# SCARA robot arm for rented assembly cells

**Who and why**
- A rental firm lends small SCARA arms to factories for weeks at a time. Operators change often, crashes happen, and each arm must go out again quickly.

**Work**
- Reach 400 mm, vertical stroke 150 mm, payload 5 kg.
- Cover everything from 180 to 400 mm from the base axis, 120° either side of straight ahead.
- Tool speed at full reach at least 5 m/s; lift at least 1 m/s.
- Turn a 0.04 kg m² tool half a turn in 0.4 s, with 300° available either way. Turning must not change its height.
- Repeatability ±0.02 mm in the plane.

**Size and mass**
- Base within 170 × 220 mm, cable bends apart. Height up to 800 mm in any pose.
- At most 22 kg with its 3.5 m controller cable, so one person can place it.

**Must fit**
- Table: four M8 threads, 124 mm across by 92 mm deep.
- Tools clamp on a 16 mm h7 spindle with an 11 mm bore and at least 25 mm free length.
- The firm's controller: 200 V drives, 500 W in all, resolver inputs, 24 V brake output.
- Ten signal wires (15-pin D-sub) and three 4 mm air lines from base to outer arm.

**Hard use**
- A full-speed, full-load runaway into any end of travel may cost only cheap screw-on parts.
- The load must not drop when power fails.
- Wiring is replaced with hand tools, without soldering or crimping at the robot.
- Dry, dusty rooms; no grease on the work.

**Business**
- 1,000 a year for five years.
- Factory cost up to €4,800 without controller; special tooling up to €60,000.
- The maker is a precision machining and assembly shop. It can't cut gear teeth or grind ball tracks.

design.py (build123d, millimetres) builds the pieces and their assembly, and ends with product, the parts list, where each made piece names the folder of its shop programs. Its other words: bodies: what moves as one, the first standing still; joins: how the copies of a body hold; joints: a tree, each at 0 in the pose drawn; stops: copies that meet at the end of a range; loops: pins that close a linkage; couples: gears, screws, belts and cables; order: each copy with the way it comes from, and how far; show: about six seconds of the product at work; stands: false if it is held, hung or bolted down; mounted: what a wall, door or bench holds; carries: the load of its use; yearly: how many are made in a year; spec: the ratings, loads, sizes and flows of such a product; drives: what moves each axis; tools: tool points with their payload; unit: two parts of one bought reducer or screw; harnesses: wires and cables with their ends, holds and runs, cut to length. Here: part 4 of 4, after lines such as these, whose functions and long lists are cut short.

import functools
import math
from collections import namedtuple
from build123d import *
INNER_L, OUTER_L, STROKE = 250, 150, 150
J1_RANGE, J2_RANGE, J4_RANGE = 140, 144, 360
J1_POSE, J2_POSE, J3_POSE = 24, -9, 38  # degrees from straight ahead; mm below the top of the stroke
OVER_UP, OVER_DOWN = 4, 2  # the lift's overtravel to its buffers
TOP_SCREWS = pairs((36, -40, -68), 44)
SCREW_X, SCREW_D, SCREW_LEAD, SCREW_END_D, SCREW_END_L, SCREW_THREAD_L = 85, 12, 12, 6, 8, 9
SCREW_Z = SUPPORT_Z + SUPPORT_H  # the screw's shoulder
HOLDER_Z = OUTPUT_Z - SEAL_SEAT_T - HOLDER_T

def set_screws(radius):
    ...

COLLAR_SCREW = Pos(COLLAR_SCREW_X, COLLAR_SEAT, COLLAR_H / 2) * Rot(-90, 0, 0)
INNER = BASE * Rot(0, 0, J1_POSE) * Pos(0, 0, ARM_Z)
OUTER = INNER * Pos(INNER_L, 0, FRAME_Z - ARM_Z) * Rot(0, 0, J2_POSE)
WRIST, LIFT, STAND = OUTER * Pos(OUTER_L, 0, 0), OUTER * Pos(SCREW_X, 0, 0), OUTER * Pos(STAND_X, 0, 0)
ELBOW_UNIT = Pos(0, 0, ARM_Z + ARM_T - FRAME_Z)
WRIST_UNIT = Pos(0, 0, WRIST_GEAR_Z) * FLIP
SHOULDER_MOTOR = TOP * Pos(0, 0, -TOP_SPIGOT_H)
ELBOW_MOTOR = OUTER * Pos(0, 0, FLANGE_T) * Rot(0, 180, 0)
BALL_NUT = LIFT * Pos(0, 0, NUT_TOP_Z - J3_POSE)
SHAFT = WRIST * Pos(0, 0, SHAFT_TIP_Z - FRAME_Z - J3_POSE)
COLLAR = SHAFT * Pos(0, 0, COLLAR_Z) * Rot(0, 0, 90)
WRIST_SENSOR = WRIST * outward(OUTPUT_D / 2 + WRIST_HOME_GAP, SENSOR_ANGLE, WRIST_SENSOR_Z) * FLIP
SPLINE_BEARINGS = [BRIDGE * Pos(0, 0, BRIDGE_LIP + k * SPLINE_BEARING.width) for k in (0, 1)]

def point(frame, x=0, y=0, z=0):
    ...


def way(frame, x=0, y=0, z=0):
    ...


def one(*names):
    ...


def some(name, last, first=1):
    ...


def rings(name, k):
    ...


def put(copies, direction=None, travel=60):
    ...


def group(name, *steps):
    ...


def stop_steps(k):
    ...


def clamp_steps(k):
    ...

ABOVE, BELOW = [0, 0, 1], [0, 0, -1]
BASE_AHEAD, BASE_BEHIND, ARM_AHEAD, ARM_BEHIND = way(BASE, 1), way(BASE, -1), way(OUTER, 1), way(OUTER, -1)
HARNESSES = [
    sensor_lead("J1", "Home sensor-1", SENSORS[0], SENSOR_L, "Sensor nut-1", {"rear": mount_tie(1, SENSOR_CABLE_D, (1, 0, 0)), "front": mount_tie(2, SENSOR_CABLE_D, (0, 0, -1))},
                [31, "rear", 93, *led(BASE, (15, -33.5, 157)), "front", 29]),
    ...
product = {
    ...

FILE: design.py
    "joints": [
        {"name": "J1", "type": "hinge", "on": "base", "moves": "inner arm", "at": point(INNER), "axis": ABOVE, "range": [-J1_RANGE - J1_POSE, J1_RANGE - J1_POSE]},
        {"name": "J2", "type": "hinge", "on": "inner arm", "moves": "outer arm", "at": point(OUTER * ELBOW_UNIT), "axis": ABOVE, "range": [-J2_RANGE - J2_POSE, J2_RANGE - J2_POSE]},
        {"name": "J4", "type": "hinge", "on": "outer arm", "moves": "wrist", "at": point(WRIST * WRIST_UNIT), "axis": ABOVE, "range": [-J4_RANGE, J4_RANGE]},
        {"name": "J3", "type": "slide", "on": "wrist", "moves": "tool shaft", "at": point(WRIST, z=HOLDER_Z), "axis": ABOVE, "range": [J3_POSE - STROKE, J3_POSE]},
        {"name": "bridge", "type": "slide", "on": "outer arm", "moves": "bridge", "at": point(BALL_NUT), "axis": ABOVE, "range": [J3_POSE - STROKE - OVER_DOWN, J3_POSE + OVER_UP]},
        {"name": "J1 motor", "type": "hinge", "on": "base", "moves": "shoulder rotor", "at": point(SHOULDER_MOTOR), "axis": ABOVE},
        {"name": "J2 motor", "type": "hinge", "on": "outer arm", "moves": "elbow rotor", "at": point(ELBOW_MOTOR), "axis": ABOVE},
        {"name": "J3 motor", "type": "hinge", "on": "outer arm", "moves": "lift screw", "at": point(LIFT, z=SCREW_Z), "axis": ABOVE},
        {"name": "J4 motor", "type": "hinge", "on": "outer arm", "moves": "wrist rotor", "at": point(WRIST), "axis": ABOVE},
    ],
    "loops": [{"between": ["bridge", "tool shaft"], "at": point(SPLINE_BEARINGS[1]), "axis": ABOVE}],
    "stops": [  # the posts of J1 and J2 stop the arms 2 degrees beyond the ranges
        {"joint": "bridge", "at": J3_POSE - STROKE - OVER_DOWN, "between": ["Bridge-1", "Shaft buffer-1"]},
        {"joint": "bridge", "at": J3_POSE - STROKE - OVER_DOWN, "between": ["Ball nut-1", "Lift buffer-1"]},
        {"joint": "bridge", "at": J3_POSE + OVER_UP, "between": ["Stop collar-1", "Upper buffer-1"]},
    ],
    "couples": [
        {"follows": "J1 motor", "drive": "J1", "ratio": -50, "between": one("Shoulder wave generator", "Shoulder flexspline"), "unit": True},
        {"follows": "J2 motor", "drive": "J2", "ratio": 50, "between": one("Elbow wave generator", "Elbow rigid ring"), "unit": True},
        {"follows": "J3 motor", "drive": "bridge", "ratio": -360 / SCREW_LEAD, "between": one("Ball screw", "Ball nut"), "unit": True},
        {"follows": "J4 motor", "drive": "J4", "ratio": -30, "between": one("Wrist wave generator", "Wrist flexspline"), "unit": True},
    ],
    "drives": [  # J1 and J2 together move the tool at 6.1 m/s
        {"joint": "J1", "by": one("Shoulder motor", "Shoulder motor rotor"), "rated": 24, "peak": 71, "speed": 600},
        {"joint": "J2", "by": one("Elbow motor", "Elbow motor rotor"), "rated": 18, "peak": 44, "speed": 720},
        {"joint": "J3", "by": one("Lift motor", "Lift motor rotor"), "rated": 75, "peak": 225, "speed": 1100, "brake": True},
        {"joint": "J4", "by": one("Wrist stator", "Wrist rotor"), "rated": 6.5, "peak": 9, "speed": 1020},
    ],
    "tools": [{"on": "Spline shaft-1", "at": point(SHAFT), "payload_kg": 5}],
    "carries": [{"on": one("Spline shaft"), "newtons": 49}],
    "harnesses": HARNESSES,
    "order": [
        put(one("Base")), put(some("Dowel", 3, 2), BELOW), put(one("Foot plate"), BELOW), put(some("Foot screw", 4), BELOW), put(one("Dowel"), ABOVE),
        put(one("Tie mount"), BASE_BEHIND), put(some("Tie mount", 4, 2), BASE_AHEAD, 90),
        group("shoulder drive",
              put(one("Shoulder rigid ring", "Shoulder flexspline", "Shoulder wave generator")), put(some("Shoulder bearing screw", 12), BELOW),  # they come fitted
              put(one("Shoulder plate O ring"), BELOW), put(one("Top plate"), BELOW), put(some("Shoulder gear screw", 12), BELOW),
              put(one("Shoulder pilot O ring"), BELOW), put(one("Shoulder motor", "Shoulder motor rotor"), BELOW), put(some("Motor screw", 4), BELOW, 120),
              put(one("Generator washer"), ABOVE), put(some("Generator screw", 3) + one("Shaft end screw"), ABOVE)),
        put(["@shoulder drive"], ABOVE, 130), put(some("Top plate screw", len(TOP_SCREWS)), ABOVE), put(one("Home sensor"), ABOVE), put(one("Sensor nut"), ABOVE),
        put(one("Shoulder arm O ring"), ABOVE),
        group("inner arm", put(one("Inner arm")), put(one("Home target"), BELOW), put(one("Target screw"), BELOW), put(["Home target-2"], ABOVE), put(["Target screw-2"], ABOVE),
              *stop_steps(1)),
        put(["@inner arm"], ABOVE), put(some("Inner arm screw", 12), ABOVE),
        put(one("Access cap O ring"), ABOVE), put(one("Access cap"), ABOVE), put(some("Access cap screw", 3), ABOVE),
        put(one("Elbow arm O ring"), ABOVE), put(one("Elbow flexspline", "Elbow rigid ring", "Elbow wave generator"), ABOVE), put(some("Elbow gear screw", 12), ABOVE),
        put(one("Elbow frame O ring"), ABOVE), put(one("Outer frame"), ABOVE), put(some("Outer frame screw", 12), ABOVE), put(one("Grommet"), BELOW),
        put(["Home sensor-2"], ABOVE), put(["Sensor nut-2"], ABOVE),
        put(one("Elbow flange O ring"), ABOVE), put(one("Elbow flange"), ABOVE), put(some("Elbow flange screw", 4), ABOVE),
        put(one("Elbow pilot O ring"), ABOVE), put(one("Elbow motor", "Elbow motor rotor"), ABOVE), put(some("Motor screw", 8, 5), ABOVE, 110),
        put(one("Elbow washer"), BELOW), put(some("Generator screw", 6, 4) + one("Elbow shaft screw"), BELOW),
        put(["Access cap O ring-2"], BELOW), put(["Access cap-2"], BELOW), put(some("Access cap screw", 6, 4), BELOW),
        group("hollow rotor", put(one("Hollow shaft")), put(one("Wrist rotor"), ABOVE), put(rings("Rotor", 1), BELOW), put(rings("Rotor", 2), ABOVE)),
        group("hollow stator", put(one("Motor housing")), put(one("Wrist stator"), ABOVE)),
        group("hollow motor",
              put(one("Lower seat")), put(one("Wave washer"), ABOVE), put(["@hollow rotor"], ABOVE), put(["@hollow stator"], ABOVE), put(one("Upper seat"), ABOVE),
              put(one("Resolver stator", "Resolver rotor"), ABOVE), put(one("Resolver cap"), ABOVE), put(some("Resolver cap screw", 3), ABOVE),
              put(one("Wrist wave generator"), BELOW), *[put([f"Generator set screw-{k}"], way(WRIST * WRIST_UNIT * place, z=1), 30) for k, place in enumerate(set_screws(0), 1)]),
        put(["@hollow motor"], ABOVE), put(some("Tie screw", 4), ABOVE),
        put(one("Wrist frame O ring"), BELOW), put(one("Wrist flexspline", "Wrist rigid ring"), BELOW), put(one("Wrist output O ring"), BELOW),
        put(one("Wrist housing"), BELOW), put(some("Wrist gear screw", 8), BELOW),
        group("sealed seat", put(one("Seal seat")), put(one("Oil seal"), ABOVE)),
        put(["@sealed seat"], BELOW), put(one("Nut holder"), BELOW), put(some("Holder screw", 8), BELOW),
        *[put([copy], way(WRIST_SENSOR, z=-1), 20) for copy in one("Wrist sensor", "Wrist sensor nut")],
        put(one("Spline nut", "Spline shaft"), BELOW, 340), put(some("Spline nut screw", 4), BELOW), put(one("Upper buffer"), BELOW, 100),
        put(one("Shaft buffer"), ABOVE, 210), put(one("Backing washer"), ABOVE),
        group("bridge",
              put(one("Bridge")), put(rings("Spline", 1), ABOVE), put(rings("Spline", 2), ABOVE), put(one("Bearing retainer"), ABOVE), put(some("Retainer screw", 4), ABOVE),
              put(one("Ball screw", "Ball nut"), ABOVE, 190), put(some("Ball nut screw", 4), ABOVE, 100)),
        group("lift",
              put(one("Screw support")), put(rings("Lift", 1), ABOVE), put(rings("Lift", 2), ABOVE), put(one("Bearing cap"), ABOVE), put(some("Bearing cap screw", 4), ABOVE),
              put(one("Lift buffer"), ABOVE), put(["@bridge"], ABOVE), put(one("Lift lock nut"), BELOW), put(one("Coupling"), BELOW),
              put(one("Lift motor", "Lift motor rotor"), BELOW), put(some("Motor screw", 12, 9), BELOW, 110),
              put(some("Dowel", 5, 4), ARM_BEHIND), put(one("Lift stand"), ARM_BEHIND), put(some("Support screw", 4), ARM_BEHIND),
              put(some("Arm tie plate", 2), ARM_BEHIND, 90), put(some("Tie plate screw", 4), ARM_BEHIND)),
        put(["@lift"], ABOVE, 300), put(some("Stand screw", 4), BELOW), put(["Backing washer-2"], ABOVE), put(one("Spline lock nut"), ABOVE),
        put(one("Stop collar"), BELOW), put(one("Collar screw"), way(COLLAR * COLLAR_SCREW, z=1), 30),
        *stop_steps(2),
        group("bracket",
              put(one("Harness bracket")), put(some("Air fitting", 6, 4), ABOVE), put(some("Air fitting nut", 6, 4), BELOW), put(["User socket-2"], ABOVE), put(some("Jack post", 4, 3), ABOVE),
              put(one("Conduit gland"), ABOVE), put(["Gland nut-3"], BELOW), *clamp_steps(2)),
        put(["@bracket"], ABOVE, 380), put(some("Bracket screw", 2), ABOVE, 230), put(some("Earth lock washer", 15, 14), ARM_BEHIND), put(some("Panel screw", 10, 9), ARM_BEHIND),
        put(some("Earth lock washer", 5, 4), ABOVE, 150), put(some("Earth screw", 5, 4), ABOVE, 150),
        group("rear panel",
              put(one("Rear panel")), put(some("Air fitting", 3), BASE_BEHIND), put(some("Air fitting nut", 3), BASE_AHEAD),
              put(one("User socket"), BASE_BEHIND), put(some("Jack post", 2), BASE_BEHIND),
              put(one("Cable gland"), BASE_BEHIND), put(one("Conduit elbow", "Conduit cuff"), BASE_BEHIND), put(some("Gland nut", 2), BASE_AHEAD), *clamp_steps(1),
              put(some("Spacer", 2), BASE_AHEAD), put(one("Base tie plate"), BASE_AHEAD), put(some("Spacer screw", 2), BASE_AHEAD)),
        put(["@rear panel"], BASE_BEHIND), put(some("Earth lock washer", 13, 10), BASE_BEHIND), put(some("Panel screw", 8, 5), BASE_BEHIND),
        put(some("Earth lock washer", 3), BASE_AHEAD, 20), put(some("Earth screw", 3), BASE_AHEAD, 20),
        put(one("Front panel"), BASE_AHEAD, 12), put(some("Earth lock washer", 9, 6), BASE_AHEAD, 20), put(some("Panel screw", 4), BASE_AHEAD, 20),
        group("cover", put(one("Cover")), put(one("Top cap"), ABOVE)),
        put(["@cover"], ABOVE, 390), put(some("Cover screw", 4), ABOVE, 250), put(one("Nose screw"), ARM_AHEAD),
    ],
    "show": [
        {"move": {"J3": 30}, "seconds": 0.4},
        {"move": {"J1": 25, "J2": 65, "J4": -90}, "seconds": 1},
        {"move": {"J3": -95}, "seconds": 0.6},
        {"move": {"J3": 30}, "seconds": 0.6},
        {"move": {"J1": -75, "J2": -80, "J4": 180}, "seconds": 1.5},
        {"move": {"J3": -95}, "seconds": 0.6},
        {"move": {"J3": 30}, "seconds": 0.6},
        {"move": {"J1": 0, "J2": 0, "J3": 0, "J4": 0}, "seconds": 1.2},
    ],
    "stands": False,
    "mounted": one("Foot plate"),
    "spec": {"grams": 19500, "volts": 200, "watts": 500},
}
